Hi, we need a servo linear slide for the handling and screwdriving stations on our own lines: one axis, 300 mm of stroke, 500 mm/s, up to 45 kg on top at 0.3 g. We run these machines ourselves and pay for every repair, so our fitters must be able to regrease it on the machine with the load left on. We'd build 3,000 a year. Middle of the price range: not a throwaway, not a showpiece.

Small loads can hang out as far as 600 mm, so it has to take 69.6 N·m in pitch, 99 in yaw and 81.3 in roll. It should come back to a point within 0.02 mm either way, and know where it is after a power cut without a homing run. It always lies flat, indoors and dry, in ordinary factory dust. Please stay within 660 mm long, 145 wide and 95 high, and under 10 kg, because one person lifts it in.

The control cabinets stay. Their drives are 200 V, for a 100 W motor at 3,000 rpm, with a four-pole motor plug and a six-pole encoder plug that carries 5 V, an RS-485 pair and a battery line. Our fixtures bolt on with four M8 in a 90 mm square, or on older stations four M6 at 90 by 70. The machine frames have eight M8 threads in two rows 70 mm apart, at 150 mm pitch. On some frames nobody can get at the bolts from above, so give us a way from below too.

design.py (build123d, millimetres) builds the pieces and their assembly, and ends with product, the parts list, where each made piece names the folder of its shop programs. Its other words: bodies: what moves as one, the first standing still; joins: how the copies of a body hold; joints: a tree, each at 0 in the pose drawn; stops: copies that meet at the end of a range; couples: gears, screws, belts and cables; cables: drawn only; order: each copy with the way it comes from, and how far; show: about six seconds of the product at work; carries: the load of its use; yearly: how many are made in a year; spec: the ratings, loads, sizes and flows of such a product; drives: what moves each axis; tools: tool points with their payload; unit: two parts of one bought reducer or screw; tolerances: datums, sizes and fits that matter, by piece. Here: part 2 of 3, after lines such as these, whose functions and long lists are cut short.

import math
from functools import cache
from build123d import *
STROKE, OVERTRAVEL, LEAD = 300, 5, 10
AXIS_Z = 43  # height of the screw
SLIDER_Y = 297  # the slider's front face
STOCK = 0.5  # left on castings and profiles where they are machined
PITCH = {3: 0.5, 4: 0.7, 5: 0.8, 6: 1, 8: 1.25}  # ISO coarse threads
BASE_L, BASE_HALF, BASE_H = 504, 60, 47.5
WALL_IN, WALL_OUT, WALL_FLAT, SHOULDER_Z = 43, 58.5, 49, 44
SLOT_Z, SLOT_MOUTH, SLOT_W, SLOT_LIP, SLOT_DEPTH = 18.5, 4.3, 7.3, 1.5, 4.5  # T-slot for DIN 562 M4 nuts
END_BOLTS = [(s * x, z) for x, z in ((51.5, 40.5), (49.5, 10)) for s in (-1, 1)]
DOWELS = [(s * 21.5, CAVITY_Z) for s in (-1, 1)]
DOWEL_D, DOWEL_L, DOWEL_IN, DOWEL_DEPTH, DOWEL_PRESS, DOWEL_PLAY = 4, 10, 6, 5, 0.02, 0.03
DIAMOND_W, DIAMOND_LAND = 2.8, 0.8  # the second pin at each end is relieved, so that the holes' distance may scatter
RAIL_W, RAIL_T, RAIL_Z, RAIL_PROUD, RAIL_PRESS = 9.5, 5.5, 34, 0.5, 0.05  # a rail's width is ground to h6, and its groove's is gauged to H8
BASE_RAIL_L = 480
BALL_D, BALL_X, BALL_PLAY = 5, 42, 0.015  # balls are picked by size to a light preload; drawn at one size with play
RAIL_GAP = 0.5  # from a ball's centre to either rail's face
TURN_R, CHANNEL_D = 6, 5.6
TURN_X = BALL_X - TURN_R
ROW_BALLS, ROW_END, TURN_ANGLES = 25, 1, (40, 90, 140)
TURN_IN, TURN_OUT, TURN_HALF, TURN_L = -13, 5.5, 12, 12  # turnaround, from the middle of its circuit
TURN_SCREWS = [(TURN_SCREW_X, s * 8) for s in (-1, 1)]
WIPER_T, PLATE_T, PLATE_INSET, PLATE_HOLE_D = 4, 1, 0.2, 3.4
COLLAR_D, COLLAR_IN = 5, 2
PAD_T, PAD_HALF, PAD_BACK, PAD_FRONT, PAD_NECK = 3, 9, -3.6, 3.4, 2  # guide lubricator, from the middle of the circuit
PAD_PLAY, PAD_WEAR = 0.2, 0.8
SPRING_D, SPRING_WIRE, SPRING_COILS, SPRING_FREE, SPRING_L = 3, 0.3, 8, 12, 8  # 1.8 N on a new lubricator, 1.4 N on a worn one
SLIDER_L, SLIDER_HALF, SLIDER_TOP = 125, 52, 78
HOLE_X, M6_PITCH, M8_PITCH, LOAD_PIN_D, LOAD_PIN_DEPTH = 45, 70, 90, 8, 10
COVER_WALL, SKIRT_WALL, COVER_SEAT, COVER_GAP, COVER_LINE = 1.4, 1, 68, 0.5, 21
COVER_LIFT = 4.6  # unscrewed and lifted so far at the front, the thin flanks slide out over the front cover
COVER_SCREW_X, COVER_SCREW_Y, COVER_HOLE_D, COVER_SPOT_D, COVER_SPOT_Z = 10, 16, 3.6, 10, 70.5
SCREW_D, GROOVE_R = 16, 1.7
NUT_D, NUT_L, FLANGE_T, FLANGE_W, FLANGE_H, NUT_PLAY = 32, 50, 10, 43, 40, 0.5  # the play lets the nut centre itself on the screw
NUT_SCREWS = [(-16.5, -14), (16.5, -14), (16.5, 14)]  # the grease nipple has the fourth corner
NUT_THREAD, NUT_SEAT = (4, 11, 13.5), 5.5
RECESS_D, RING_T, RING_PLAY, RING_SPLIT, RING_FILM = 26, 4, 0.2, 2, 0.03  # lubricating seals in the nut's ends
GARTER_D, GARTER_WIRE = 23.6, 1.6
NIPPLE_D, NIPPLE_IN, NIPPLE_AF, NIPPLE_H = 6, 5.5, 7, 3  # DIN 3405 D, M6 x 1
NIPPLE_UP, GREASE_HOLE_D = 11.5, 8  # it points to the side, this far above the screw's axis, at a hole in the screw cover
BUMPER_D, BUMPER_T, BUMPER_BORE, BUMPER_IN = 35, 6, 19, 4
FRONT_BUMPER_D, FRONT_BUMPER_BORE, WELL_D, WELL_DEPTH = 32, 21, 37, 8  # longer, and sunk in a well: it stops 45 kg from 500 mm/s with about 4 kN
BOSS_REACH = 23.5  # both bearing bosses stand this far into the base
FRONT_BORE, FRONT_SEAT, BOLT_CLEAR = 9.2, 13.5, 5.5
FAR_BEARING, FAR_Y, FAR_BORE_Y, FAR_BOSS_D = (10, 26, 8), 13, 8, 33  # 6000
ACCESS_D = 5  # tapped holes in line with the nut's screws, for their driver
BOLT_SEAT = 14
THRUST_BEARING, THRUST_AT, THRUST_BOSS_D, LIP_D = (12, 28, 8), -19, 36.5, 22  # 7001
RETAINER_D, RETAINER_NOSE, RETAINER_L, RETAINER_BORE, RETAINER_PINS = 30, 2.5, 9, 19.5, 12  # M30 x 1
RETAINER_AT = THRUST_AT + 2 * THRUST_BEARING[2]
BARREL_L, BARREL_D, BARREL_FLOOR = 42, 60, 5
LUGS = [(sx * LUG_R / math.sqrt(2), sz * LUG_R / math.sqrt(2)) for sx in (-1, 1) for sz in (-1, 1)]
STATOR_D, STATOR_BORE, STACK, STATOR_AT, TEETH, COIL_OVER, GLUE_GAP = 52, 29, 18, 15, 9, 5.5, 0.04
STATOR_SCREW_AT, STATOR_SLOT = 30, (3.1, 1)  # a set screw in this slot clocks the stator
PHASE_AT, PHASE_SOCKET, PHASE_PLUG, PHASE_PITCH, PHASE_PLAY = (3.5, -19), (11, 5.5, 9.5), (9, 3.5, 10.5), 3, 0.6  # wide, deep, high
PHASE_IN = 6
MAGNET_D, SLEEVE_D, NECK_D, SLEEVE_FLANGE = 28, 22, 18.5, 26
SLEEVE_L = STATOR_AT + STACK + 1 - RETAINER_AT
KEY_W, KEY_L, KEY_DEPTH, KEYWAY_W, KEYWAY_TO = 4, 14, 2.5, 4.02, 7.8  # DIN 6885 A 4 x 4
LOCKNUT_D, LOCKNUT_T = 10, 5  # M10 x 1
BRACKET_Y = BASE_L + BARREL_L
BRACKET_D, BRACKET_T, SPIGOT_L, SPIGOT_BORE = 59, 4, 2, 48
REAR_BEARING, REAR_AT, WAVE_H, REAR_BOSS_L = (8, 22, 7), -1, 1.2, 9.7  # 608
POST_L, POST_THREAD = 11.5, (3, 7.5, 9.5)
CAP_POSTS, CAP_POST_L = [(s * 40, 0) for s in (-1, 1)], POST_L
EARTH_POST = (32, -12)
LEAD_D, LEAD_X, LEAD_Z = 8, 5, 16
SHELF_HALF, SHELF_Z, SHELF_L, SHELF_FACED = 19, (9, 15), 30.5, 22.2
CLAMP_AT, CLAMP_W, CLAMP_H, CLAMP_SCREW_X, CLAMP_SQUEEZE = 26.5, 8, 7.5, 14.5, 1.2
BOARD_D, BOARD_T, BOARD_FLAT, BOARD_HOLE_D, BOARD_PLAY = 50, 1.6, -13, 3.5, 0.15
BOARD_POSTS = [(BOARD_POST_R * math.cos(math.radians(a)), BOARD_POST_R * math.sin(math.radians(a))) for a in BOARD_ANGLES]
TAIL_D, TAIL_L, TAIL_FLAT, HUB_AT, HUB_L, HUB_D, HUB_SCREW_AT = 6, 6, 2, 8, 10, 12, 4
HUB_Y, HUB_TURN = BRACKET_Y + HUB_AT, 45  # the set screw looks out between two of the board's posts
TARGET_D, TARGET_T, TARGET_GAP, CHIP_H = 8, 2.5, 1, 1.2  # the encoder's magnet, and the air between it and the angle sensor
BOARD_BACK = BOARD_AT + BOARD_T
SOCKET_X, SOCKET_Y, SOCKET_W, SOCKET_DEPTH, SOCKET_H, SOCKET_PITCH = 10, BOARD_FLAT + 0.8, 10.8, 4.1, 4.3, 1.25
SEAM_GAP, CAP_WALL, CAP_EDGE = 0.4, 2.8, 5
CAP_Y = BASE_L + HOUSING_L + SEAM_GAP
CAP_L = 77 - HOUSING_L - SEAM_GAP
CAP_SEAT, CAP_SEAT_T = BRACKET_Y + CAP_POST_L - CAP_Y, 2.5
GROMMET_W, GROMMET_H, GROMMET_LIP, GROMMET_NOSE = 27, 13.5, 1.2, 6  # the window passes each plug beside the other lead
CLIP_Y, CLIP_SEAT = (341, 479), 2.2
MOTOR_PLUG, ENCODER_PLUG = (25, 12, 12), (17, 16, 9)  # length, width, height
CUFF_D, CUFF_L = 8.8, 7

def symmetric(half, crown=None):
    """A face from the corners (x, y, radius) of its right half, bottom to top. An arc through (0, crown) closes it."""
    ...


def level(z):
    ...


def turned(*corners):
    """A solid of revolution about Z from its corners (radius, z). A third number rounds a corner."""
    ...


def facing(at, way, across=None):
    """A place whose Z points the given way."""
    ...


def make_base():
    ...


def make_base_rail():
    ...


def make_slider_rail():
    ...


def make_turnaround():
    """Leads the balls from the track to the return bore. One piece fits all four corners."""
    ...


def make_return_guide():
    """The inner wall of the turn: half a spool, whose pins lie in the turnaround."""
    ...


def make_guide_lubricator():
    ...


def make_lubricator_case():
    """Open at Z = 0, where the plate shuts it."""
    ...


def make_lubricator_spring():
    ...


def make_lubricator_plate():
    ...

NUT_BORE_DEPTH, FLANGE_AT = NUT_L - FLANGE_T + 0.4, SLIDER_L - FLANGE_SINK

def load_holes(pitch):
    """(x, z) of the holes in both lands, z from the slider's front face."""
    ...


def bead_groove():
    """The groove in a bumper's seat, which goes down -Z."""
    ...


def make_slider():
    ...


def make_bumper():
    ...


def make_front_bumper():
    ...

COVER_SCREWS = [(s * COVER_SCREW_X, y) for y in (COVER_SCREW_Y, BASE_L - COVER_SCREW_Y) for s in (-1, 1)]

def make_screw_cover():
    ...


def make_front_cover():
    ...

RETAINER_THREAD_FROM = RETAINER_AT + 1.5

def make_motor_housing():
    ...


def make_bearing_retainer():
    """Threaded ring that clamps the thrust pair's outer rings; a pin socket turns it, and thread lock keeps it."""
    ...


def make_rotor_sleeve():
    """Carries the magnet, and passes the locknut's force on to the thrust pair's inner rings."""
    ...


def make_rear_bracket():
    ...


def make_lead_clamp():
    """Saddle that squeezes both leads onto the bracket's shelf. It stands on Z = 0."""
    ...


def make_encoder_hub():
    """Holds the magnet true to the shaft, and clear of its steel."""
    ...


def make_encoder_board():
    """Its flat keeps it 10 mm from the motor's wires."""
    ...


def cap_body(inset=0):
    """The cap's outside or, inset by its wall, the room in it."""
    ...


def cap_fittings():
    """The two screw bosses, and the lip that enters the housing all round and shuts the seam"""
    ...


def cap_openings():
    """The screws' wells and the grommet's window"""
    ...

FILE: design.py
def make_encoder_cap():
    with BuildPart() as cap:
        add(cap_body())
        add(cap_body(CAP_WALL), mode=Mode.SUBTRACT)
        add(cap_fittings())
        add(cap_openings(), mode=Mode.SUBTRACT)
    return cap.part


def make_grommet():
    """One of two halves that close round the leads and snap into the cap's window; Z = 0 is the cap's outer face"""
    wide, high = GROMMET_W + 2 * GROMMET_LIP, GROMMET_H + 2 * GROMMET_LIP
    with BuildPart() as grommet:
        with BuildSketch():
            SlotOverall(wide, high)
        extrude(amount=GROMMET_NOSE, taper=12)
        with BuildSketch():
            SlotOverall(GROMMET_W, GROMMET_H)
        extrude(amount=-CAP_WALL)
        with BuildSketch(level(-CAP_WALL)):
            SlotOverall(wide - 0.8, high - 0.8)
        extrude(amount=-1.5, taper=30)
        with Locations((-LEAD_X, 0), (LEAD_X, 0)):
            Cylinder(LEAD_D / 2, 4 * GROMMET_NOSE, mode=Mode.SUBTRACT)
        split(bisect_by=Plane.XZ, keep=Keep.BOTTOM)
    return grommet.part


# ---- Bought parts
THRUST_Y, REAR_Y = BASE_L + THRUST_AT, BRACKET_Y + REAR_AT
SLEEVE_Y = BASE_L + RETAINER_AT
LOCKNUT_Y, KEY_Y = SLEEVE_Y + SLEEVE_L, BASE_L + STATOR_AT + STACK / 2
CLIP_GROOVE = (8, 1.05)  # DIN 6799 8
TRACK_Y, SLIDER_REAR, NUT_Y = FAR_Y + FAR_BEARING[2], SLIDER_Y + SLIDER_L, SLIDER_Y + FLANGE_AT
# Where each seal begins, from the flange's seat, and how far it is turned to meet the groove
SEALS = [(z, 360 * ((NUT_Y + z - TRACK_Y) / LEAD % 1)) for z in (FLANGE_T - NUT_L, FLANGE_T - BUMPER_IN - RING_T)]
SPLIT_AT = 180 + 360 * RING_T / 2 / LEAD


def ball_track(turns, film=0):
    """The screw's grooved length: its section, screwed along Z by one lead and repeated."""
    r, half = SCREW_D / 2 + film, 60.5
    with BuildSketch() as section:
        with BuildLine():
            groove = [Vector(r + 0.25 - math.sqrt(GROOVE_R ** 2 - (a * LEAD / 360) ** 2), 0).rotate(Axis.Z, a) for a in range(-50, 51, 10)]
            lips = [Vector(r, 0).rotate(Axis.Z, s * half) for s in (-1, 1)]
            Spline(lips[0], *groove, lips[1])
            ThreePointArc(lips[1], (-r, 0), lips[0])
        make_face()
    turn = Solid.extrude_linear_with_rotation(section.sketch.face(), (0, 0, 0), (0, 0, LEAD), 360)
    first, last = turn.faces().filter_by(GeomType.PLANE).sort_by(Axis.Z)
    skin = [Pos(0, 0, k * LEAD) * face for k in range(turns) for face in turn.faces().filter_by(GeomType.PLANE, reverse=True)]
    return Solid(Shell([first, *skin, Pos(0, 0, (turns - 1) * LEAD) * last]))


def make_ball_screw_shaft():
    """Rolled screw whose tail is the motor's shaft; Z is the product's y"""
    turns, end = (THRUST_Y - TRACK_Y) // LEAD, HUB_Y + TAIL_L
    last = TRACK_Y + turns * LEAD
    r, far, journal, thread, rear, tail = (d / 2 for d in (SCREW_D - 0.2, FAR_BEARING[0], THRUST_BEARING[0], LOCKNUT_D, REAR_BEARING[0], TAIL_D))
    groove, width = CLIP_GROOVE[0] / 2, CLIP_GROOVE[1]
    with BuildPart() as shaft:
        add(Pos(0, 0, TRACK_Y) * ball_track(turns))
        add(turned((0, FAR_Y - 3.5), (far - 0.5, FAR_Y - 3.5), (far, FAR_Y - 3), (far, FAR_Y - width), (groove, FAR_Y - width), (groove, FAR_Y), (far, FAR_Y),
                   (far, TRACK_Y + 1), (0, TRACK_Y + 1)))
        add(turned((0, last - 1), (r, last - 1), (r, THRUST_Y), (journal, THRUST_Y), (journal, LOCKNUT_Y - 2), (journal - 0.5, LOCKNUT_Y - 1.5),
                   (thread, LOCKNUT_Y - 1.5), (thread, REAR_Y), (rear, REAR_Y), (rear, HUB_Y - 0.3), (rear - 0.3, HUB_Y), (tail, HUB_Y),
                   (tail, end - 0.4), (tail - 0.4, end), (0, end)))
        with BuildSketch(Plane.YZ.offset(journal - KEY_DEPTH)):
            with Locations((0, KEY_Y)):
                SlotOverall(KEY_L, KEY_W, rotation=90)
        extrude(amount=KEY_W, mode=Mode.SUBTRACT)
        with Locations(Rot(0, 0, HUB_TURN) * Pos(TAIL_FLAT, 0, HUB_Y + HUB_SCREW_AT - 3)):
            Box(2, TAIL_D, HUB_L, align=(Align.MIN, Align.CENTER, Align.MIN), mode=Mode.SUBTRACT)
        with BuildSketch(level(FAR_Y - 3.5)):  # a 4 mm key holds the shaft here while the locknut is tightened
            RegularPolygon(2, 6, major_radius=False)
        extrude(amount=7, mode=Mode.SUBTRACT)
    return shaft.part


def make_ball_nut():
    """Z = 0 is the flange's seat; the body points to -Z."""
    with BuildPart() as nut:
        with BuildSketch():
            RectangleRounded(FLANGE_W, FLANGE_H, 5)
        extrude(amount=FLANGE_T)
        Cylinder(NUT_D / 2, NUT_L - FLANGE_T, align=(Align.CENTER, Align.CENTER, Align.MAX))
        chamfer(nut.edges().group_by(Axis.Z)[0], 0.8)
        with Locations((0, 0, FLANGE_T)):
            CounterBoreHole(SCREW_D / 2 + 0.05, RECESS_D / 2, RING_T + BUMPER_IN, NUT_L)
            add(bead_groove(), mode=Mode.SUBTRACT)
            with Locations(*NUT_SCREWS):
                CounterBoreHole(4.5 / 2, 7.6 / 2, FLANGE_T - NUT_SEAT, FLANGE_T)
        with Locations(facing((0, 0, FLANGE_T - NUT_L), (0, 0, -1))):
            Hole(RECESS_D / 2, RING_T)
        for z, turn in SEALS:  # a key in each seal's split keeps it from turning
            with Locations(Pos(0, 0, z) * Rot(0, 0, turn + SPLIT_AT) * Pos(SCREW_D / 2 + 1, 0)):
                Box((RECESS_D - SCREW_D) / 2, RING_SPLIT - 2 * RING_PLAY, RING_T, align=(Align.MIN, Align.CENTER, Align.MIN))
            with Locations((0, 0, z + RING_T / 2)):
                Torus(GARTER_D / 2, GARTER_WIRE / 2 + 0.1, mode=Mode.SUBTRACT)
        with Locations(facing((-FLANGE_W / 2, NIPPLE_UP, FLANGE_T / 2), (-1, 0, 0))):
            Hole(NIPPLE_D / 2, NIPPLE_IN)
        with Locations(facing((-18.4, 10.6, 3.7), (-15.5, 9.5, 7.3))):  # grease way to the balls, between the seals; drilled through the nipple's hole
            Cylinder(0.8, 15, align=(Align.CENTER, Align.CENTER, Align.MAX), mode=Mode.SUBTRACT)
    return nut.part


def make_screw_lubricator():
    """The nut's seal of oil-bearing resin. Its bore has the thread's form, so it oils and wipes the ball groove; it is split, and a garter spring closes it"""
    r, root, half = RECESS_D / 2 - RING_PLAY, (GARTER_D - GARTER_WIRE) / 2, GARTER_WIRE / 2
    with BuildPart() as seal:
        add(turned((0, 0), (r, 0), (r, RING_T / 2 - half), (root, RING_T / 2 - half), (root, RING_T / 2 + half), (r, RING_T / 2 + half), (r, RING_T), (0, RING_T)))
        add(Pos(0, 0, -1) * Rot(0, 0, -360 / LEAD) * ball_track(1, RING_FILM), mode=Mode.SUBTRACT)
        with Locations(Rot(0, 0, SPLIT_AT)):
            Box(RECESS_D, RING_SPLIT, RING_T, align=(Align.MIN, Align.CENTER, Align.MIN), mode=Mode.SUBTRACT)
    return seal.part


def make_garter_spring():
    """It pulls with 1 N, so that a seal costs about 6 N of thrust"""
    with BuildPart() as spring:
        with Locations((0, 0, RING_T / 2)):
            Torus(GARTER_D / 2, GARTER_WIRE / 2)
    return spring.part


def make_grease_nipple():
    """Flush type; with the slider at home, a needle nozzle reaches it from the side through the screw cover"""
    with BuildPart() as nipple:
        with BuildSketch():
            RegularPolygon(NIPPLE_AF / 2, 6, major_radius=False)
        extrude(amount=NIPPLE_H)
        Cylinder(NIPPLE_D / 2, NIPPLE_IN - 1, align=(Align.CENTER, Align.CENTER, Align.MAX))
        with Locations((0, 0, NIPPLE_H)):
            CounterSinkHole(0.8, 2.5, NIPPLE_H + NIPPLE_IN, 120)
    return nipple.part


def make_ring(bore, outside, length):
    with BuildPart() as ring:
        with BuildSketch():
            Circle(outside / 2)
            Circle(bore / 2, mode=Mode.SUBTRACT)
        extrude(amount=length)
    return ring.part


def make_bearing(bore, outside, width):
    """Inner and outer ring, standing on Z = 0."""
    land = bore / 2 + 0.16 * (outside - bore)
    with BuildPart() as inner:
        add(make_ring(bore, 2 * land, width))
        with Locations((0, 0, width / 2)):
            Torus(land + 1.2, 1.82, mode=Mode.SUBTRACT)
    with BuildPart() as outer:
        add(make_ring(2 * land + 0.5, outside, width))
        chamfer(outer.edges().filter_by(GeomType.CIRCLE).sort_by(SortBy.RADIUS)[-2:], 0.3)
        with Locations((0, 0, width / 2)):
            Torus(land + 1.2, 1.8)
    return inner.part, outer.part


COIL_IN, COIL_OUT, TOOTH_W, LINER = STATOR_BORE / 2 + 1.8, 21.7, 4.5, 0.5


def make_stator_core():
    with BuildPart() as core:
        with BuildSketch():
            Circle(STATOR_D / 2 - GLUE_GAP / 2)
            Circle(COIL_OUT + 1.1, mode=Mode.SUBTRACT)
            Circle(COIL_IN - 0.4)
            with PolarLocations(20, TEETH):
                Rectangle(9, TOOTH_W)
            Circle(STATOR_BORE / 2, mode=Mode.SUBTRACT)
            with PolarLocations(STATOR_BORE / 2 + 0.7, TEETH, 180 / TEETH):
                Rectangle(2.5, 1.5, mode=Mode.SUBTRACT)
            with Locations((STATOR_D / 2, 0)):
                Rectangle(2 * STATOR_SLOT[1], STATOR_SLOT[0], mode=Mode.SUBTRACT)
        extrude(amount=STACK)
    return core.part


def across_tooth(k):
    out = Vector(1, 0, 0).rotate(Axis.Z, 360 * k / TEETH)
    return Plane(origin=out * COIL_IN + (0, 0, STACK / 2), x_dir=(0, 0, 1), z_dir=out)


def make_stator_insulator():
    """A bobbin on each tooth, and the ring that joins them."""
    with BuildPart() as insulator:
        for k in range(TEETH):
            with BuildSketch(across_tooth(k).offset(-0.35)):
                Rectangle(STACK + 2 * LINER, TOOTH_W + 2 * LINER)
                Rectangle(STACK, TOOTH_W, mode=Mode.SUBTRACT)
            extrude(amount=COIL_OUT - COIL_IN + 1)
        with BuildSketch():
            Circle(COIL_IN - 0.1)
            Circle(STATOR_BORE / 2 + 0.4, mode=Mode.SUBTRACT)
        extrude(amount=-4)
    return insulator.part


def make_stator_winding():
    """Nine coils, and the ring that joins them to the socket."""
    with BuildPart() as winding:
        for k in range(TEETH):
            with BuildSketch(across_tooth(k)):
                RectangleRounded(STACK + 2 * COIL_OVER - 2, 10, 4)
                Rectangle(STACK + 2 * LINER, TOOTH_W + 2 * LINER, mode=Mode.SUBTRACT)
            extrude(amount=COIL_OUT - COIL_IN)
        with BuildSketch(level(STACK + COIL_OVER - 1.5)):
            Circle(COIL_OUT + 0.5)
            Circle(COIL_IN + 1, mode=Mode.SUBTRACT)
        extrude(amount=1.5)
    return winding.part


def make_stator_socket():
    """Shrouded socket for the three phases. It stands on the winding's ring, Z = 0, and reaches through the rear bracket."""
    wide, deep, high = PHASE_SOCKET
    with BuildPart() as socket:
        with BuildSketch():
            RectangleRounded(wide, deep, 0.8)
        extrude(amount=high)
        with BuildSketch(level(high)):
            add(phase_plug_outline())
        extrude(amount=-PHASE_IN, mode=Mode.SUBTRACT)
        with Locations((0, -deep / 2, high - 2)):  # the window for the plug's latch
            Box(3.2, deep, 1.6, mode=Mode.SUBTRACT)
    return socket.part


def phase_plug_outline():
    """Two cut corners key it."""
    wide, deep, _ = PHASE_PLUG
    return symmetric([(wide / 2, -deep / 2), (wide / 2, deep / 2 - 1), (wide / 2 - 1, deep / 2)])


def make_phase_plug():
    """The motor lead's inner plug; Z = 0 is its nose."""
    face, catch = -PHASE_PLUG[1] / 2, PHASE_IN - 1.25
    with BuildPart() as plug:
        extrude(phase_plug_outline(), PHASE_PLUG[2], dir=(0, 0, 1))
        with BuildSketch(Plane.YZ):  # latch
            Polygon((face, catch - 1.4), (face, catch), (face - 0.4, catch), align=None)
        extrude(amount=1.5, both=True)
    return plug.part


def make_key():
    with BuildPart() as key:
        with BuildSketch():
            SlotOverall(KEY_L, KEY_W)
        extrude(amount=KEY_W)
    return key.part


def make_wave_washer():
    """As fitted; it is 2.2 high when free."""
    t = 0.3
    low = [(-12 + 2 * k, (WAVE_H - t) * (1 + math.cos(math.pi * (k - 6) / 4)) / 2) for k in range(13)]
    with BuildPart() as washer:
        with BuildSketch(Plane.XZ):
            Polygon(*low, *[(x, z + t) for x, z in reversed(low)], align=None)
        extrude(amount=12, both=True)
        add(make_ring(17, REAR_BEARING[1] - 0.4, WAVE_H), mode=Mode.INTERSECT)
    return washer.part


SOCKET_HEADS = {3: (5.5, 2.5), 4: (7, 3), 5: (8.5, 4), 6: (10, 5)}  # ISO 4762: head, key
BUTTON_HEADS = {3: (5.7, 1.65, 2), 4: (7.6, 2.2, 2.5)}  # ISO 7380: head, height, key


def socketed(body, top, key, depth):
    with BuildPart() as screw:
        add(body)
        with BuildSketch(level(top)):
            RegularPolygon(key / 2, 6, major_radius=False)
        extrude(amount=-depth, mode=Mode.SUBTRACT)
    return screw.part


def shank(d, length):
    return (0, -length), (0.38 * d, -length), (d / 2, 0.12 * d - length), (d / 2, 0)


def make_cap_screw(d, length):
    head, key = SOCKET_HEADS[d]
    return socketed(turned(*shank(d, length), (head / 2, 0), (head / 2, 0.9 * d), (0.45 * head, d), (0, d)), d, key, 0.55 * d)


def make_button_screw(d, length):
    head, high, key = BUTTON_HEADS[d]
    dome = (head / 2, 0), (head / 2, 0.15 * high), (0.45 * head, 0.42 * high), (0.35 * head, 0.76 * high), (0.22 * head, high), (0, high)
    return socketed(turned(*shank(d, length), *dome), high, key, 0.7 * high)


def make_set_screw(d, length):
    return socketed(turned(*shank(d, length), (0, 0)), 0, d / 2, 0.4 * length)


def make_dowel():
    r = DOWEL_D / 2
    return turned((0, 0), (r - 0.4, 0), (r, 0.4), (r, DOWEL_L - 0.4), (r - 0.4, DOWEL_L), (0, DOWEL_L))


def make_diamond_pin():
    """Its lands lie on Y, across the line to the round dowel."""
    r, land = DOWEL_D / 2, DIAMOND_LAND / 2
    with BuildPart() as pin:
        add(make_dowel())
        with BuildSketch(level(DOWEL_IN)):
            Circle(DOWEL_D)
            add(symmetric([(land, -r), (DIAMOND_W / 2, 0), (land, r)]), mode=Mode.SUBTRACT)
        extrude(amount=DOWEL_L - DOWEL_IN, mode=Mode.SUBTRACT)
    return pin.part


def make_locknut():
    with BuildPart() as nut:
        with BuildSketch():
            RegularPolygon(8, 6, major_radius=False)
        extrude(amount=LOCKNUT_T)
        r = LOCKNUT_D / 2
        add(turned((r, 0), (8, 0), (9.3, 1), (9.3, LOCKNUT_T - 1), (8, LOCKNUT_T), (r, LOCKNUT_T)), mode=Mode.INTERSECT)
    return nut.part


def make_e_clip():
    with BuildPart() as clip:
        add(make_ring(CLIP_GROOVE[0], 16, 1))
        Box(10, 6.9, 1, align=(Align.MIN, Align.CENTER, Align.MIN), mode=Mode.SUBTRACT)
    return clip.part


def make_slot_nut():
    with BuildPart() as nut:
        Box(7, 7, 2.2, align=(Align.CENTER, Align.CENTER, Align.MIN))
        Hole(2)
    return nut.part


def make_side_clip():
    """Screw-on saddle for a cable tie. It stands on Z = 0, and the cable lies along Y."""
    with BuildPart() as clip:
        with BuildSketch():
            RectangleRounded(16, 11, 1.5)
        extrude(amount=8, taper=4)
        with Locations((0, 0, 11.5)):
            Cylinder(7, 12, rotation=(90, 0, 0), mode=Mode.SUBTRACT)
        with Locations((0, 0, CLIP_SEAT + 1)):
            Box(17, 5.2, 2, mode=Mode.SUBTRACT)
        with Locations((0, 0, 8)):
            CounterBoreHole(2.15, 4.1, 8 - CLIP_SEAT, 8)
    return clip.part


def make_earth_terminal():
    """Ring terminal; its barrel lies along +X."""
    with BuildPart() as terminal:
        with BuildSketch():
            Circle(3.2)
            Rectangle(9, 3, align=(Align.MIN, Align.CENTER))
            Circle(1.6, mode=Mode.SUBTRACT)
        extrude(amount=0.8)
        with Locations((7.5, 0, 1.7)):
            Cylinder(1.6, 5, rotation=(0, 90, 0))
    return terminal.part


def make_board_socket():
    """Side entry; it stands on Z = 0 with its mouth at Y = 0, facing -Y."""
    with BuildPart() as socket:
        Box(SOCKET_W, SOCKET_DEPTH, SOCKET_H, align=(Align.CENTER, Align.MIN, Align.MIN))
        with Locations((0, 0, 2)):
            Box(8.9, 3.3, 2.7, align=(Align.CENTER, Align.MIN, Align.CENTER), mode=Mode.SUBTRACT)
        with Locations((0, 1.2, 2)):  # the window for the plug's latch
            Box(3.2, 1.5, SOCKET_H, align=(Align.CENTER, Align.MIN, Align.MIN), mode=Mode.SUBTRACT)
    return socket.part


def make_board_plug():
    with BuildPart() as plug:
        with Locations((0, 3.3, 2)):
            Box(8.9, 5.7, 2.7, align=(Align.CENTER, Align.MAX, Align.CENTER))
        with BuildSketch(Plane.YZ):  # latch
            Polygon((1.25, 3.3), (2.6, 3.3), (1.25, 3.7), align=None)
        extrude(amount=1.5, both=True)
    return plug.part


def poles(size, columns, rows):
    """Where the wires enter a plug: (y, z) on its back."""
    return [((c - (columns - 1) / 2) * (size[1] - 1.5) / columns, (r - (rows - 1) / 2) * (size[2] - 1.5) / rows) for r in range(rows) for c in range(columns)]


def make_plug(size, columns, rows):
    """Keyed nylon housing with a latch. The wires enter at X = 0."""
    length, wide, high = size
    with BuildPart() as plug:
        with BuildSketch(Plane.YZ):
            RectangleRounded(wide - 1.2, high - 1.2, 0.8)
        extrude(amount=length)
        with BuildSketch(Plane.YZ.offset(0.3 * length)):
            RectangleRounded(wide, high, 1)
        extrude(amount=0.7 * length)
        with BuildSketch(Plane.YZ.offset(length)):
            with Locations(*poles(size, columns, rows)):
                Rectangle((wide - 1.5) / columns - 1.6, (high - 1.5) / rows - 1.6)
        extrude(amount=-0.4 * length, mode=Mode.SUBTRACT)
        with BuildSketch(Plane.XY):
            Polygon((0.6 * length, -wide / 2 + 0.5), (0.6 * length, -wide / 2 - 2), (0.75 * length, -wide / 2 - 2), (length, -wide / 2 + 0.5), align=None)
        extrude(amount=1.8, both=True)
    return plug.part


# ---- Places
def rearward(y, x=0, z=AXIS_Z):
    return facing((x, y, z), (0, 1, 0), (-1, 0, 0))


def forward(y, x=0, z=AXIS_Z):
    return facing((x, y, z), (0, -1, 0), (1, 0, 0))


def upward(x, y, z):
    return Location((x, y, z))


BASE_ENDS = [(forward, DOWEL_IN), (rearward, BASE_L - DOWEL_IN)]
CORNERS = [facing((s * TURN_X, y, RAIL_Z), (0, way, 0), (s, 0, 0)) for y, way in ((SLIDER_Y, -1), (SLIDER_REAR, 1)) for s in (-1, 1)]
ROW = [SLIDER_Y + ROW_END + k * (SLIDER_L - 2 * ROW_END) / (ROW_BALLS - 1) for k in range(ROW_BALLS)]
BALLS = [Pos(s * x, y, RAIL_Z) for x in (TURN_X - TURN_R, BALL_X) for s in (-1, 1) for y in ROW]
BALLS += [corner * Rot(0, -angle, 0) * Pos(TURN_R, 0, 0) for corner in CORNERS for angle in TURN_ANGLES]
AT_BRACKET, AT_BOARD, AT_NUT = rearward(BRACKET_Y), forward(BRACKET_Y + BOARD_BACK), rearward(NUT_Y)
AT_CASE = Pos(0, 0, TURN_L + WIPER_T) * Rot(180, 0, 0)
AT_PAD = Pos(0, 0, TURN_L + WIPER_T - PAD_PLAY - PAD_T)
AT_SPRING = AT_PAD * facing((PAD_BACK - SPRING_L, 0, PAD_T / 2), (1, 0, 0))
AT_SEALS = [AT_NUT * Pos(0, 0, z) * Rot(0, 0, turn) for z, turn in SEALS]
AT_PHASES = rearward(BASE_L + STATOR_AT + STACK + COIL_OVER) * Pos(*PHASE_AT)
AT_PHASE_PLUG = AT_PHASES * Pos(0, 0, PHASE_SOCKET[2] - PHASE_IN)
AT_HUB = rearward(HUB_Y) * Rot(0, 0, HUB_TURN)
AT_HUB_SCREW = AT_HUB * facing((TAIL_FLAT + 4, 0, HUB_SCREW_AT), (1, 0, 0))
AT_CLAMP = upward(0, BRACKET_Y + CLAMP_AT, SHELF_Z[1])
AT_SOCKET = AT_BOARD * Pos(SOCKET_X, SOCKET_Y, BOARD_T)
AT_EARTH = AT_BRACKET * Pos(*EARTH_POST, POST_L) * Rot(0, 0, -150)
AT_CLIPS = [facing((-BASE_HALF, y, SLOT_Z), (-1, 0, 0), (0, 0, 1)) for y in CLIP_Y]
AT_MOTOR_PLUG = Location((56, 434, 91), (0, 0, -3))
CUFF_AT, CUFF_WAY = Vector(12, 408.2, 92), Vector(1, -0.2, 0).normalized()
AT_ENCODER_PLUG = Pos(27, 406, 94) * Rot(0, 0, -3) * Rot(-130, 0, 0)

if __name__ == "__main__":
    base_rail, slider_rail, ball, dowel, diamond_pin = make_base_rail(), make_slider_rail(), Sphere(BALL_D / 2), make_dowel(), make_diamond_pin()
    turnaround, return_guide, guide_lubricator, lubricator_plate = make_turnaround(), make_return_guide(), make_guide_lubricator(), make_lubricator_plate()
    collar, lubricator_case, lubricator_spring = make_ring(3.2, COLLAR_D, COLLAR_IN + TURN_L + WIPER_T), make_lubricator_case(), make_lubricator_spring()
    screw_lubricator, garter_spring, grommet = make_screw_lubricator(), make_garter_spring(), make_grommet()
    thrust, rear, far = make_bearing(*THRUST_BEARING), make_bearing(*REAR_BEARING), make_bearing(*FAR_BEARING)
    m3x8, m3x12, m3x25, m3x4, m5x5 = *(make_cap_screw(3, length) for length in (8, 12, 25)), make_set_screw(3, 4), make_set_screw(ACCESS_D, 5)
    m4x14, m4x12, m5x25, m6x12 = make_cap_screw(4, 14), make_cap_screw(4, 12), make_cap_screw(5, 25), make_cap_screw(6, 12)
    cover_screw, clip_screw, side_clip, slot_nut = make_button_screw(3, 8), make_button_screw(4, 6), make_side_clip(), make_slot_nut()
    assembly = Compound(children=[
        rearward(0, z=0) * make_base(),  # Base-1
        *[facing((s * (BALL_X + RAIL_GAP), (BASE_L - BASE_RAIL_L) / 2, RAIL_Z), (-s, 0, 0), (0, 1, 0)) * base_rail for s in (-1, 1)],  # Base rail
        *[at(y, *DOWELS[0]) * dowel for at, y in BASE_ENDS],  # Dowel
        *[at(y, *DOWELS[1]) * diamond_pin for at, y in BASE_ENDS],  # Diamond pin
        rearward(SLIDER_Y, z=0) * make_slider(),  # Slider-1
        *[facing((s * (BALL_X - RAIL_GAP), SLIDER_Y, RAIL_Z), (s, 0, 0), (0, 1, 0)) * slider_rail for s in (-1, 1)],  # Slider rail
        *[place * ball for place in BALLS],  # Guide ball
        *[corner * turnaround for corner in CORNERS],  # Turnaround
        *[corner * return_guide for corner in CORNERS],  # Return guide
        *[corner * AT_CASE * lubricator_case for corner in CORNERS],  # Lubricator case
        *[corner * AT_PAD * guide_lubricator for corner in CORNERS],  # Guide lubricator
        *[corner * AT_SPRING * lubricator_spring for corner in CORNERS],  # Lubricator spring
        *[corner * Pos(0, 0, TURN_L + WIPER_T) * lubricator_plate for corner in CORNERS],  # Lubricator plate
        *[corner * Pos(x, y, -COLLAR_IN) * collar for corner in CORNERS for x, y in TURN_SCREWS],  # Collar
        *[corner * Pos(x, y, TURN_L + WIPER_T + PLATE_T) * m3x25 for corner in CORNERS for x, y in TURN_SCREWS],  # Turnaround screw, thread lock
        *[upward(x, SLIDER_Y + y, SLIDER_TOP) * m6x12 for x, y in load_holes(M6_PITCH)],  # Load screw
        rearward(0) * make_ball_screw_shaft(),  # Ball screw shaft-1
        AT_NUT * make_ball_nut(),  # Ball nut-1
        *[AT_NUT * Pos(x, y, NUT_SEAT) * m4x14 for x, y in NUT_SCREWS],  # Flange screw, thread lock
        *[place * screw_lubricator for place in AT_SEALS],  # Screw lubricator
        *[place * garter_spring for place in AT_SEALS],  # Garter spring
        facing((FLANGE_W / 2, NUT_Y + FLANGE_T / 2, AXIS_Z + NIPPLE_UP), (1, 0, 0), (0, 1, 0)) * make_grease_nipple(),  # Grease nipple-1
        forward(SLIDER_Y + WELL_DEPTH) * make_front_bumper(),  # Front bumper-1
        rearward(NUT_Y + FLANGE_T) * make_bumper(),  # Bumper-1
        rearward(BASE_L, z=0) * make_motor_housing(),  # Motor housing-1
        *[rearward(BASE_L + BOLT_SEAT, x, z) * m5x25 for x, z in END_BOLTS],  # Housing bolt
        *[rearward(BASE_L + BARREL_FLOOR + STOCK) * Pos(x, y) * m5x5 for x, y in NUT_SCREWS],  # Access screw, thread lock
        *[rearward(THRUST_Y + k * THRUST_BEARING[2]) * thrust[0] for k in range(2)],  # Thrust bearing inner ring
        *[rearward(THRUST_Y + k * THRUST_BEARING[2]) * thrust[1] for k in range(2)],  # Thrust bearing outer ring
        rearward(SLEEVE_Y) * make_bearing_retainer(),  # Bearing retainer-1
        rearward(BASE_L + STATOR_AT) * make_stator_core(),  # Motor stator-1
        rearward(BASE_L + STATOR_AT) * make_stator_insulator(),  # Stator insulator-1
        rearward(BASE_L + STATOR_AT) * make_stator_winding(),  # Stator winding-1
        AT_PHASES * make_stator_socket(),  # Stator socket-1
        facing((STATOR_SLOT[1] - STATOR_D / 2 - 4, BASE_L + STATOR_SCREW_AT, AXIS_Z), (-1, 0, 0)) * m3x4,  # Stator set screw, thread lock-1
        facing((KEY_DEPTH - THRUST_BEARING[0] / 2, KEY_Y, AXIS_Z), (-1, 0, 0), (0, 1, 0)) * make_key(),  # Rotor key-1
        rearward(SLEEVE_Y) * make_rotor_sleeve(),  # Rotor sleeve-1
        rearward(BASE_L + STATOR_AT) * make_ring(SLEEVE_D, MAGNET_D, STACK),  # Motor rotor-1
        rearward(LOCKNUT_Y) * make_locknut(),  # Locknut, thread lock-1
        rearward(REAR_Y) * rear[0],  # Rear bearing inner ring-1
        rearward(REAR_Y) * rear[1],  # Rear bearing outer ring-1
        rearward(REAR_Y + REAR_BEARING[2]) * make_wave_washer(),  # Wave washer-1
        AT_BRACKET * make_rear_bracket(),  # Rear bracket-1
        AT_PHASE_PLUG * make_phase_plug(),  # Phase plug-1
        *[AT_BRACKET * Pos(x, y, BRACKET_T) * m4x12 for x, y in LUGS],  # Bracket screw
        AT_BOARD * make_encoder_board(),  # Encoder board-1
        *[AT_BRACKET * Pos(x, y, BOARD_BACK) * m3x8 for x, y in BOARD_POSTS],  # Board screw
        AT_SOCKET * make_board_socket(),  # Board socket-1
        AT_SOCKET * make_board_plug(),  # Board plug-1
        AT_HUB * make_encoder_hub(),  # Encoder hub-1
        AT_HUB_SCREW * m3x4,  # Hub set screw, thread lock-1
        rearward(HUB_Y + HUB_L - TARGET_T / 2) * Cylinder(TARGET_D / 2, TARGET_T),  # Encoder magnet-1
        AT_EARTH * make_earth_terminal(),  # Earth terminal-1
        AT_EARTH * Pos(0, 0, 0.8) * make_ring(3.2, 6, 0.4),  # Earth lock washer-1
        AT_EARTH * Pos(0, 0, 1.2) * make_cap_screw(3, 6),  # Earth screw-1
        AT_CLAMP * make_lead_clamp(),  # Lead clamp-1
        *[AT_CLAMP * Pos(s * CLAMP_SCREW_X, 0, CLAMP_H) * m3x12 for s in (-1, 1)],  # Clamp screw
        rearward(CAP_Y, z=0) * make_encoder_cap(),  # Encoder cap-1
        *[rearward(CAP_Y + CAP_L, z=LEAD_Z) * Rot(0, 0, turn) * grommet for turn in (180, 0)],  # Grommet
        *[AT_BRACKET * Pos(x, y, CAP_POST_L + CAP_SEAT_T) * m3x8 for x, y in CAP_POSTS],  # Cap screw
        AT_MOTOR_PLUG * make_plug(MOTOR_PLUG, 2, 2),  # Motor plug-1
        AT_ENCODER_PLUG * make_plug(ENCODER_PLUG, 3, 2),  # Encoder plug-1
        facing(CUFF_AT, -CUFF_WAY) * make_ring(LEAD_D, CUFF_D, CUFF_L),  # Lead cuff-1
        rearward(0, z=0) * make_screw_cover(),  # Screw cover-1
        *[upward(x, y, COVER_SPOT_Z) * cover_screw for x, y in COVER_SCREWS],  # Cover screw
        rearward(FAR_Y) * far[0],  # Far bearing inner ring-1
        rearward(FAR_Y) * far[1],  # Far bearing outer ring-1
        forward(FAR_Y) * make_e_clip(),  # E-clip-1
        forward(0, z=0) * make_front_cover(),  # Front cover-1

        *[forward(-FRONT_SEAT, x, z) * m5x25 for x, z in END_BOLTS],  # Front cover bolt
        *[place * side_clip for place in AT_CLIPS],  # Side clip
        *[place * Pos(0, 0, CLIP_SEAT) * clip_screw for place in AT_CLIPS],  # Clip screw
        *[place * Pos(0, 0, -SLOT_LIP - 2.2) * slot_nut for place in AT_CLIPS],  # Slot nut
    ])


# ---- Product
def each(name, last, first=1):
    return [f"{name}-{k}" for k in range(first, last + 1)]


def made(material, finish):
    return {"material": material, "finish": finish}


def bought(name, finish=None, **more):
    return {"bought": name, **({"finish": finish} if finish else {}), **more}


def put(copies, way, travel):
    return {"put": [copies] if isinstance(copies, str) else copies, "from": way, "travel": travel}


FRONT, REAR, UP, DOWN, LEFT, RIGHT = [0, -1, 0], [0, 1, 0], [0, 0, 1], [0, 0, -1], [-1, 0, 0], [1, 0, 0]
CREAM, ANODISED = "#d6d2bc paint", "#bcc3c3 anodised aluminium"
BALL_SCREW = "rolled ball screw 16 x 10, grade C10, ends machined, nut with lubricating seals"
MOTOR = "frameless AC servo motor kit 200 V 100 W 0.32 N m 3000 rpm, 52 x 18"
THRUST_PAIR = "angular contact ball bearing 7001-2RZ, 12 x 28 x 8, sealed and greased for life, matched pair"

MADE = {
    "Base": made("aluminium 6063-T6", ANODISED),
    "Base rail": made("bearing steel 100Cr6", "steel"),
    "Slider": made("aluminium 6063-T6", "#a9aead anodised aluminium"),
    "Slider rail": made("bearing steel 100Cr6", "steel"),
    "Turnaround": made("acetal (POM)", "black plastic"),
    "Return guide": made("acetal (POM)", "black plastic"),
    "Guide lubricator": made("HDPE", "#2a2a28 plastic"),  # the grade is compounded with oil
    "Lubricator plate": made("steel DC01", "blackened steel"),
    "Lubricator case": made("acetal (POM)", "black plastic"),
    "Lubricator spring": made("stainless steel 304", "stainless steel"),
    "Bumper": made("TPU", "#c9a23a rubber"),  # the grade of both bumpers is Shore 90 A
    "Front bumper": made("TPU", "#c9a23a rubber"),
    "Screw cover": made("aluminium 6063-T6", ANODISED),
    "Front cover": made("aluminium A380", CREAM),
    "Motor housing": made("aluminium A380", CREAM),
    "Bearing retainer": made("free-cutting steel 11SMnPb30", "blackened steel"),
    "Rotor sleeve": made("free-cutting steel 11SMnPb30", "blackened steel"),
    "Rear bracket": made("aluminium A380", "aluminium"),
    "Encoder board": made("FR4", "green"),
    "Encoder hub": made("aluminium 6061-T6", "aluminium"),
    "Lead clamp": made("PA6-GF30 V0", "black plastic"),
    "Encoder cap": made("PC-ABS V0", "#d0cfb8 plastic"),
    "Grommet": made("rubber NBR", "black rubber"),
}
BOUGHT = {
    "Ball screw shaft": bought(BALL_SCREW, "steel", material="steel", grams=735,
                               threads=[{"male": True, "d": LOCKNUT_D, "pitch": 1, "from": [0, 0, LOCKNUT_Y - 1.5], "to": [0, 0, REAR_Y]}]),
    "Ball nut": bought(BALL_SCREW, "steel", material="steel", grams=260, threads=[
        {"male": False, "d": NIPPLE_D, "pitch": 1, "from": [-FLANGE_W / 2, NIPPLE_UP, FLANGE_T / 2], "to": [NIPPLE_IN - FLANGE_W / 2, NIPPLE_UP, FLANGE_T / 2]}]),
    "Screw lubricator": bought(BALL_SCREW, "#2a2a28 plastic", material="HDPE", grams=1),
    "Garter spring": bought(BALL_SCREW, "stainless steel", material="spring steel", grams=0.3),
    "Grease nipple": bought("flush grease nipple DIN 3405 D M6 x 1", "nickel", material="brass", grams=1.6,
                            threads=[{"male": True, "d": NIPPLE_D, "pitch": 1, "from": [0, 0, 0], "to": [0, 0, 1 - NIPPLE_IN]}]),
    "Guide ball": bought(f"BALL {BALL_D}"),
    "Dowel": bought(f"ISO2338 {DOWEL_D}x{DOWEL_L}"),
    "Diamond pin": bought(f"straight diamond locating pin {DOWEL_D} m6 x {DOWEL_L}, hardened", "steel", material="steel", grams=0.8),
    "Collar": bought("steel spacer 5 x 3.2 x 18", "zinc steel", material="steel", grams=1.6),
    "Thrust bearing inner ring": bought(THRUST_PAIR, "steel", material="steel", grams=7),
    "Thrust bearing outer ring": bought(THRUST_PAIR, "steel", material="steel", grams=16),
    # The 608 and the 6000 are of the shielded kind, 2Z, and greased for life
    "Rear bearing inner ring": bought("BEARING 608"),
    "Rear bearing outer ring": bought("BEARING 608"),
    "Far bearing inner ring": bought("BEARING 6000"),
    "Far bearing outer ring": bought("BEARING 6000"),
    "Wave washer": bought("wave spring washer for 608, 21.6 x 17 x 0.3, free height 2.2", "blackened steel", material="spring steel", grams=0.3, flexible=True),
    "E-clip": bought("DIN6799 8"),
    "Locknut, thread lock": bought("ISO4035 M10x1"),
    "Rotor key": bought("parallel key DIN 6885 A 4 x 4 x 14", "steel", material="steel", grams=1.7),
    "Motor stator": bought(MOTOR, "#55595e steel", material="electrical steel", grams=125),
    "Stator insulator": bought(MOTOR, "#e8e4d2 plastic", material="PA6", grams=2),
    "Stator winding": bought(MOTOR, "copper", material="copper", grams=63),
    "Motor rotor": bought(MOTOR, "nickel", material="magnet", grams=32),
    "Stator socket": bought(MOTOR, "#e8e4d2 plastic", material="PA6", grams=0.8),
    "Phase plug": bought("keyed crimp plug with latch, 3-pole, 3 mm pitch, 250 V 5 A", "white plastic", material="PA6", grams=0.5),
    "Encoder magnet": bought("NdFeB disc 8 x 2.5, N35H, magnetised across its diameter", "nickel", material="magnet", grams=0.9),
    "Board socket": bought("JST GH socket, 6-pole, side entry", "white plastic", material="PA6", grams=0.3),
    "Board plug": bought("JST GH plug, 6-pole, keyed", "white plastic", material="PA6", grams=0.2),
    "Motor plug": bought("keyed motor plug, 4-pole, 250 V 9 A", "#f2efe4 plastic", material="PA6", grams=4),
    "Encoder plug": bought("keyed encoder plug, 6-pole, 50 V 3 A", "#f4f3ee plastic", material="PA6", grams=3),
    "Lead cuff": bought("heat-shrink sleeve 9.5, 7 long", "#14161c rubber", material="rubber", grams=0.1),
    "Earth terminal": bought("crimp ring terminal M3, 0.75 mm2", "tin", material="copper", grams=0.6),
    "Earth lock washer": bought("serrated lock washer DIN 6798 A 3.2, captive on its screw", "zinc steel", material="spring steel", grams=0.06),
    "Side clip": bought("screw-on cable tie saddle 16 x 11, M4", "#e6e4da plastic", material="PA6", grams=0.8),
    "Slot nut": bought("square nut DIN 562 M4", "zinc steel", material="steel", grams=0.6,
                       threads=[{"male": False, "d": 4, "pitch": PITCH[4], "from": [0, 0, 0], "to": [0, 0, 2.2]}]),
    "Clip screw": bought("ISO7380 M4x6"),
    "Cover screw": bought("ISO7380 M3x8", "stainless steel"),
    "Front cover bolt": bought("ISO4762 M5x25", "stainless steel"),
    "Load screw": bought("ISO4762 M6x12", "stainless steel"),
    "Housing bolt": bought("ISO4762 M5x25"),
    "Flange screw, thread lock": bought("ISO4762 M4x14"),
    "Bracket screw": bought("ISO4762 M4x12"),
    "Turnaround screw, thread lock": bought("ISO4762 M3x25", "blackened steel"),
    "Clamp screw": bought("ISO4762 M3x12"),
    "Board screw": bought("ISO4762 M3x8"),
    "Cap screw": bought("ISO4762 M3x8"),
    "Earth screw": bought("ISO4762 M3x6"),
    "Hub set screw, thread lock": bought("ISO4026 M3x4"),
    "Stator set screw, thread lock": bought("ISO4026 M3x4"),
    "Access screw, thread lock": bought("ISO4026 M5x5"),
}
PIECES = {name: {"folder": name.lower().replace(" ", "_"), **piece} for name, piece in MADE.items()} | BOUGHT
PIECES["Bearing retainer"]["threads"] = [{"male": True, "d": RETAINER_D, "pitch": 1, "from": [0, 0, RETAINER_NOSE], "to": [0, 0, RETAINER_L]}]
PIECES["Motor housing"]["threads"] = [{"male": False, "d": RETAINER_D, "pitch": 1, "from": [0, AXIS_Z, RETAINER_THREAD_FROM], "to": [0, AXIS_Z, BARREL_FLOOR]}]

# The slide counts toward the front. The bumpers end it, one overtravel beyond each end of the stroke.
FRONT_STOP = SLIDER_Y - BUMPER_T - BOSS_REACH
REAR_STOP = SLIDER_REAR + FLANGE_T + BUMPER_T - (BASE_L - BOSS_REACH)
HOME = REAR_STOP + OVERTRAVEL


def guide_end(k, way):
    """Loads one turnaround, and screws it to the slider with its lubricator."""
    balls, back = each("Guide ball", 4 * ROW_BALLS + 3 * k, 4 * ROW_BALLS + 3 * k - 2), [-v for v in way]
    far = 25 if way is FRONT else BASE_L - SLIDER_REAR + 30
    loaded = [{"put": [f"Turnaround-{k}"]}, put(balls[1], back, 15), put(balls[0], back, 15), put(balls[2], back, 15), put(f"Return guide-{k}", back, 10)]
    sprung = [{"put": [f"Lubricator case-{k}"]}, put(f"Guide lubricator-{k}", way, 8), put(f"Lubricator spring-{k}", way, 8)]
    return [put(each("Collar", 2 * k, 2 * k - 1), way, far), {"group": f"turnaround {k}", "steps": loaded}, put(f"@turnaround {k}", way, far),
            {"group": f"lubricator {k}", "steps": sprung}, put(f"@lubricator {k}", way, far),
            put(f"Lubricator plate-{k}", way, far), put(each("Turnaround screw, thread lock", 2 * k, 2 * k - 1), way, far + 10)]


def ball_rows(first, travel):
    """Feeds a row on each side, ball after ball. Grease keeps them in until the circuit is closed."""
    return [put([f"Guide ball-{first + k}", f"Guide ball-{first + ROW_BALLS + k}"], REAR, travel) for k in range(ROW_BALLS)]


def bearing(name, k=1):
    return [f"{name} bearing inner ring-{k}", f"{name} bearing outer ring-{k}"]


ORDER = [
    {"put": ["Base-1"]},
    {"put": ["Base rail-1"], "path": [[10, 0, 0], [0, 0, 30]]},
    {"put": ["Base rail-2"], "path": [[-10, 0, 0], [0, 0, 30]]},
    # The rails go in with stock in their tracks. Bolted down on its pads, the base has both tracks ground, and is washed.
    put(["Dowel-1", "Diamond pin-1"], FRONT, 12), put(["Dowel-2", "Diamond pin-2"], REAR, 12),
    put(each("Slot nut", 2), FRONT, BASE_L),
    {"group": "slider", "steps": [
        {"put": ["Slider-1"]}, put("Slider rail-1", LEFT, 20), put("Slider rail-2", RIGHT, 20),
        # Held on its lands, the slider has both tracks ground with their crowns, and is washed.
        *guide_end(1, FRONT), *guide_end(2, FRONT), *ball_rows(1, SLIDER_L + 10), put("Front bumper-1", FRONT, 35)]},
    put("@slider", REAR, BASE_L - SLIDER_Y + 30),
    *ball_rows(2 * ROW_BALLS + 1, BASE_L - SLIDER_Y + 10),
    *guide_end(3, REAR), *guide_end(4, REAR),
    {"group": "ball screw", "steps": [
        {"put": ["Ball screw shaft-1", "Ball nut-1", *each("Screw lubricator", 2), *each("Garter spring", 2)]}, put("Grease nipple-1", RIGHT, 12), put("Bumper-1", REAR, 160)]},
    put("@ball screw", REAR, BASE_L + 10),
    put(each("Flange screw, thread lock", 3), REAR, 170),
    {"group": "housing", "steps": [
        {"put": ["Motor housing-1"]}, put(bearing("Thrust", 1), REAR, 70), put(bearing("Thrust", 2), REAR, 65), put("Bearing retainer-1", REAR, 55)]},
    put("@housing", REAR, 100),
    put(each("Housing bolt", 4), REAR, 60),
    {"put": ["Rotor key-1"], "path": [[-4, 0, 0], [0, 60, 0]]},
    {"group": "rotor", "steps": [{"put": ["Rotor sleeve-1"]}, put("Motor rotor-1", REAR, 25)]},
    put("@rotor", REAR, 75), put("Locknut, thread lock-1", REAR, 40),
    # With the slider at the rear stop the screw centres the nut. A straight 3 mm driver tightens the flange screws through the housing, and these shut its holes.
    put(each("Access screw, thread lock", 3), REAR, 50),
    put(["Motor stator-1", "Stator insulator-1", "Stator winding-1", "Stator socket-1"], REAR, 55), put("Stator set screw, thread lock-1", LEFT, 40),
    put(bearing("Rear"), REAR, 30), put("Wave washer-1", REAR, 25), put("Rear bracket-1", REAR, 35), put(each("Bracket screw", 4), REAR, 45),
    {"group": "hub", "steps": [{"put": ["Encoder hub-1"]}, put("Encoder magnet-1", REAR, 8)]},
    put("@hub", REAR, 25), put("Hub set screw, thread lock-1", list(Plane(AT_HUB_SCREW).z_dir), 60),
    {"group": "board", "steps": [{"put": ["Encoder board-1"]}, put("Board socket-1", FRONT, 10)]},
    put("@board", REAR, 30), put(each("Board screw", 3), REAR, 30),
    # Both leads come made up, with a plug at each end.
    put("Phase plug-1", REAR, 35), {"put": ["Board plug-1"], "path": [[0, 0, -6], [0, 25, 0]]},
    put("Earth terminal-1", REAR, 25),
    {"group": "earth screw", "steps": [{"put": ["Earth screw-1"]}, put("Earth lock washer-1", FRONT, 8)]}, put("@earth screw", REAR, 30),
    {"put": ["Lead clamp-1"], "path": [[0, 0, 6], [0, 15, 0]]}, put(each("Clamp screw", 2), UP, 80),
    # The outer plugs pass the cap's window, and the grommet's halves then close round the leads.
    put("Encoder cap-1", REAR, 60), put(each("Cap screw", 2), REAR, 40), put("Grommet-1", REAR, 12), put("Grommet-2", REAR, 12),
    put(bearing("Far"), FRONT, 30),
    {"put": ["E-clip-1"], "path": [[-13, 0, 0], [0, -25, 0]]},
    put("Front cover-1", FRONT, 35), put(each("Front cover bolt", 4), FRONT, 40),
    # The screw cover goes in last, and comes out again for bolts from above: tilted about its rear end, over the front cover.
    {"put": ["Screw cover-1"], "turn": {"at": [0, BASE_L - COVER_GAP, COVER_SEAT], "axis": LEFT, "angle": math.degrees(math.atan(COVER_LIFT / BASE_L))},
     "path": [[0, -1.1 * BASE_L, 1.1 * COVER_LIFT]]},
    put(each("Cover screw", 4), UP, 25),
    put(each("Side clip", 2), LEFT, 10), put(each("Clip screw", 2), LEFT, 20), put(each("Load screw", 4), UP, 30),
    put(["Motor plug-1", "Encoder plug-1", "Lead cuff-1"], UP, 20),
]


def cable(d, finish, *through):
    return {"d": d, "finish": finish, "through": [["frame", [round(v, 2) for v in at], [round(v, 3) for v in way]] for at, way in through]}


def spot(place, at, way):
    """A point of a piece and a direction there, in the product's frame."""
    origin = place.position
    return (place * Pos(*at)).position, (place * Pos(*way)).position - origin


# The controller stands in its own cabinet, with the fuse, the overload trip and the stop button that cuts the drive's power. It feeds three rails:
#   motor, three phases to 200 V, 1 A rated and 3 A peak: motor plug, motor lead (0.75 mm2), phase plug, stator socket, winding; its earth wire ends on the earth screw
#   encoder, 5 V 0.1 A, with the RS-485 pair and the screen: encoder plug, encoder lead, board plug, board socket
#   battery, 3.6 V 10 uA, for the turn count while the 5 V is off: the same lead; it feeds only the two latches and the sleeping controller, behind a diode
# Both leads leave at the rear, and are laid forward for shipping: round the left side and clear above the bare slider. At work they run to the rear.
LEAD_START, LEAD_OUT = BRACKET_Y + SHELF_FACED + 1, CAP_Y + CAP_L + GROMMET_NOSE
MOTOR_LEAD = [((-LEAD_X, LEAD_START, LEAD_Z), REAR), ((-LEAD_X, LEAD_OUT, LEAD_Z), REAR), ((-34, 614, 23), (-1, 0, 0.3)), ((-63, 584, 36), (-0.1, -1, 0.3)),
              ((-65, 528, 53), (0, -1, 0.33)), ((-64, 475, 76), (0.1, -1, 0.45)), ((-30, 436, 89), (1, -0.15, 0)), ((38, 431.5, 90), RIGHT)]
ENCODER_LEAD = [((LEAD_X, LEAD_START, LEAD_Z), REAR), ((LEAD_X, LEAD_OUT, LEAD_Z), REAR), ((-29, 621, 13), (-1, 0, 0.05)), ((-64, 585, 24), (-0.1, -1, 0.3)),
                ((-66, 528, 43), (0, -1, 0.33)), ((-66, 462, 71), (0.1, -1, 0.5)), ((-32, 421, 91), (1, -0.2, 0.1)),
                (CUFF_AT - CUFF_WAY * CUFF_L, CUFF_WAY), (CUFF_AT + CUFF_WAY, CUFF_WAY)]
RED, WHITE, BLACK, GREEN = "#b3261e plastic", "#e8e8e2 plastic", "#181818 plastic", "#1d7a46 plastic"
YELLOW, ORANGE, BLUE, GREY = "#e0b422 plastic", "#e2701c plastic", "#2d5f9a plastic", "#8b8f93 plastic"
CABLES = [cable(LEAD_D, "#14161c rubber", *MOTOR_LEAD), cable(LEAD_D, "#14161c rubber", *ENCODER_LEAD)]
for (y, z), colour in zip(poles(MOTOR_PLUG, 2, 2), (RED, WHITE, GREEN, BLACK)):
    CABLES.append(cable(2.2, colour, (Vector(MOTOR_LEAD[-1][0]) + (0, y / 2, z / 2), RIGHT), spot(AT_MOTOR_PLUG, (0, y, z), RIGHT)))
for (y, z), colour in zip(poles(ENCODER_PLUG, 3, 2), (YELLOW, ORANGE, RED, BLUE, GREY, GREEN)):
    start = Vector(ENCODER_LEAD[-1][0]) + spot(AT_ENCODER_PLUG, (0, 0, 0), (0, y / 2.5, z / 2))[1]
    CABLES.append(cable(1.4, colour, (start, ENCODER_LEAD[-1][1]), spot(AT_ENCODER_PLUG, (0, y, z), RIGHT)))
for k, ((x, z), colour) in enumerate(zip(((1.9, 0.6), (0, 1.9), (-1.9, 0.6)), (RED, WHITE, BLACK))):
    CABLES.append(cable(1.8, colour, spot(AT_PHASE_PLUG, ((k - 1) * PHASE_PITCH, 0, PHASE_PLUG[2]), UP), ((x - LEAD_X, LEAD_START, LEAD_Z + z), REAR)))
CABLES.append(cable(1.8, GREEN, spot(AT_EARTH, (10, 0, 1.7), RIGHT), ((-LEAD_X - 1, LEAD_START, LEAD_Z - 1.3), REAR)))
for k, colour in enumerate((ORANGE, RED, GREY, GREEN, YELLOW, BLUE)):  # battery, 5 V, ground, screen, A, B
    x = (k - 2.5) * SOCKET_PITCH
    CABLES.append(cable(0.9, colour, spot(AT_SOCKET, (x, -2.4, 2), (0, -1, 0)), ((LEAD_X + 0.8 * x, LEAD_START, LEAD_Z + 0.6), REAR)))

# Both end castings seat on the base and are each placed by a dowel and a diamond pin.
# The rail grooves' floors and flanks keep the tracks within their grinding stock. The choice of ball size sets the guide's preload.
END_DATUMS = [[-WALL_FLAT, RAIL_Z - 4, 0], *[[x, y, 2] for x, y in DOWELS]]
GROOVE_DEPTH, GROOVE_FLANKS = RAIL_T - RAIL_PROUD, [RAIL_Z + s * (RAIL_W - RAIL_PRESS) / 2 for s in (-1, 1)]
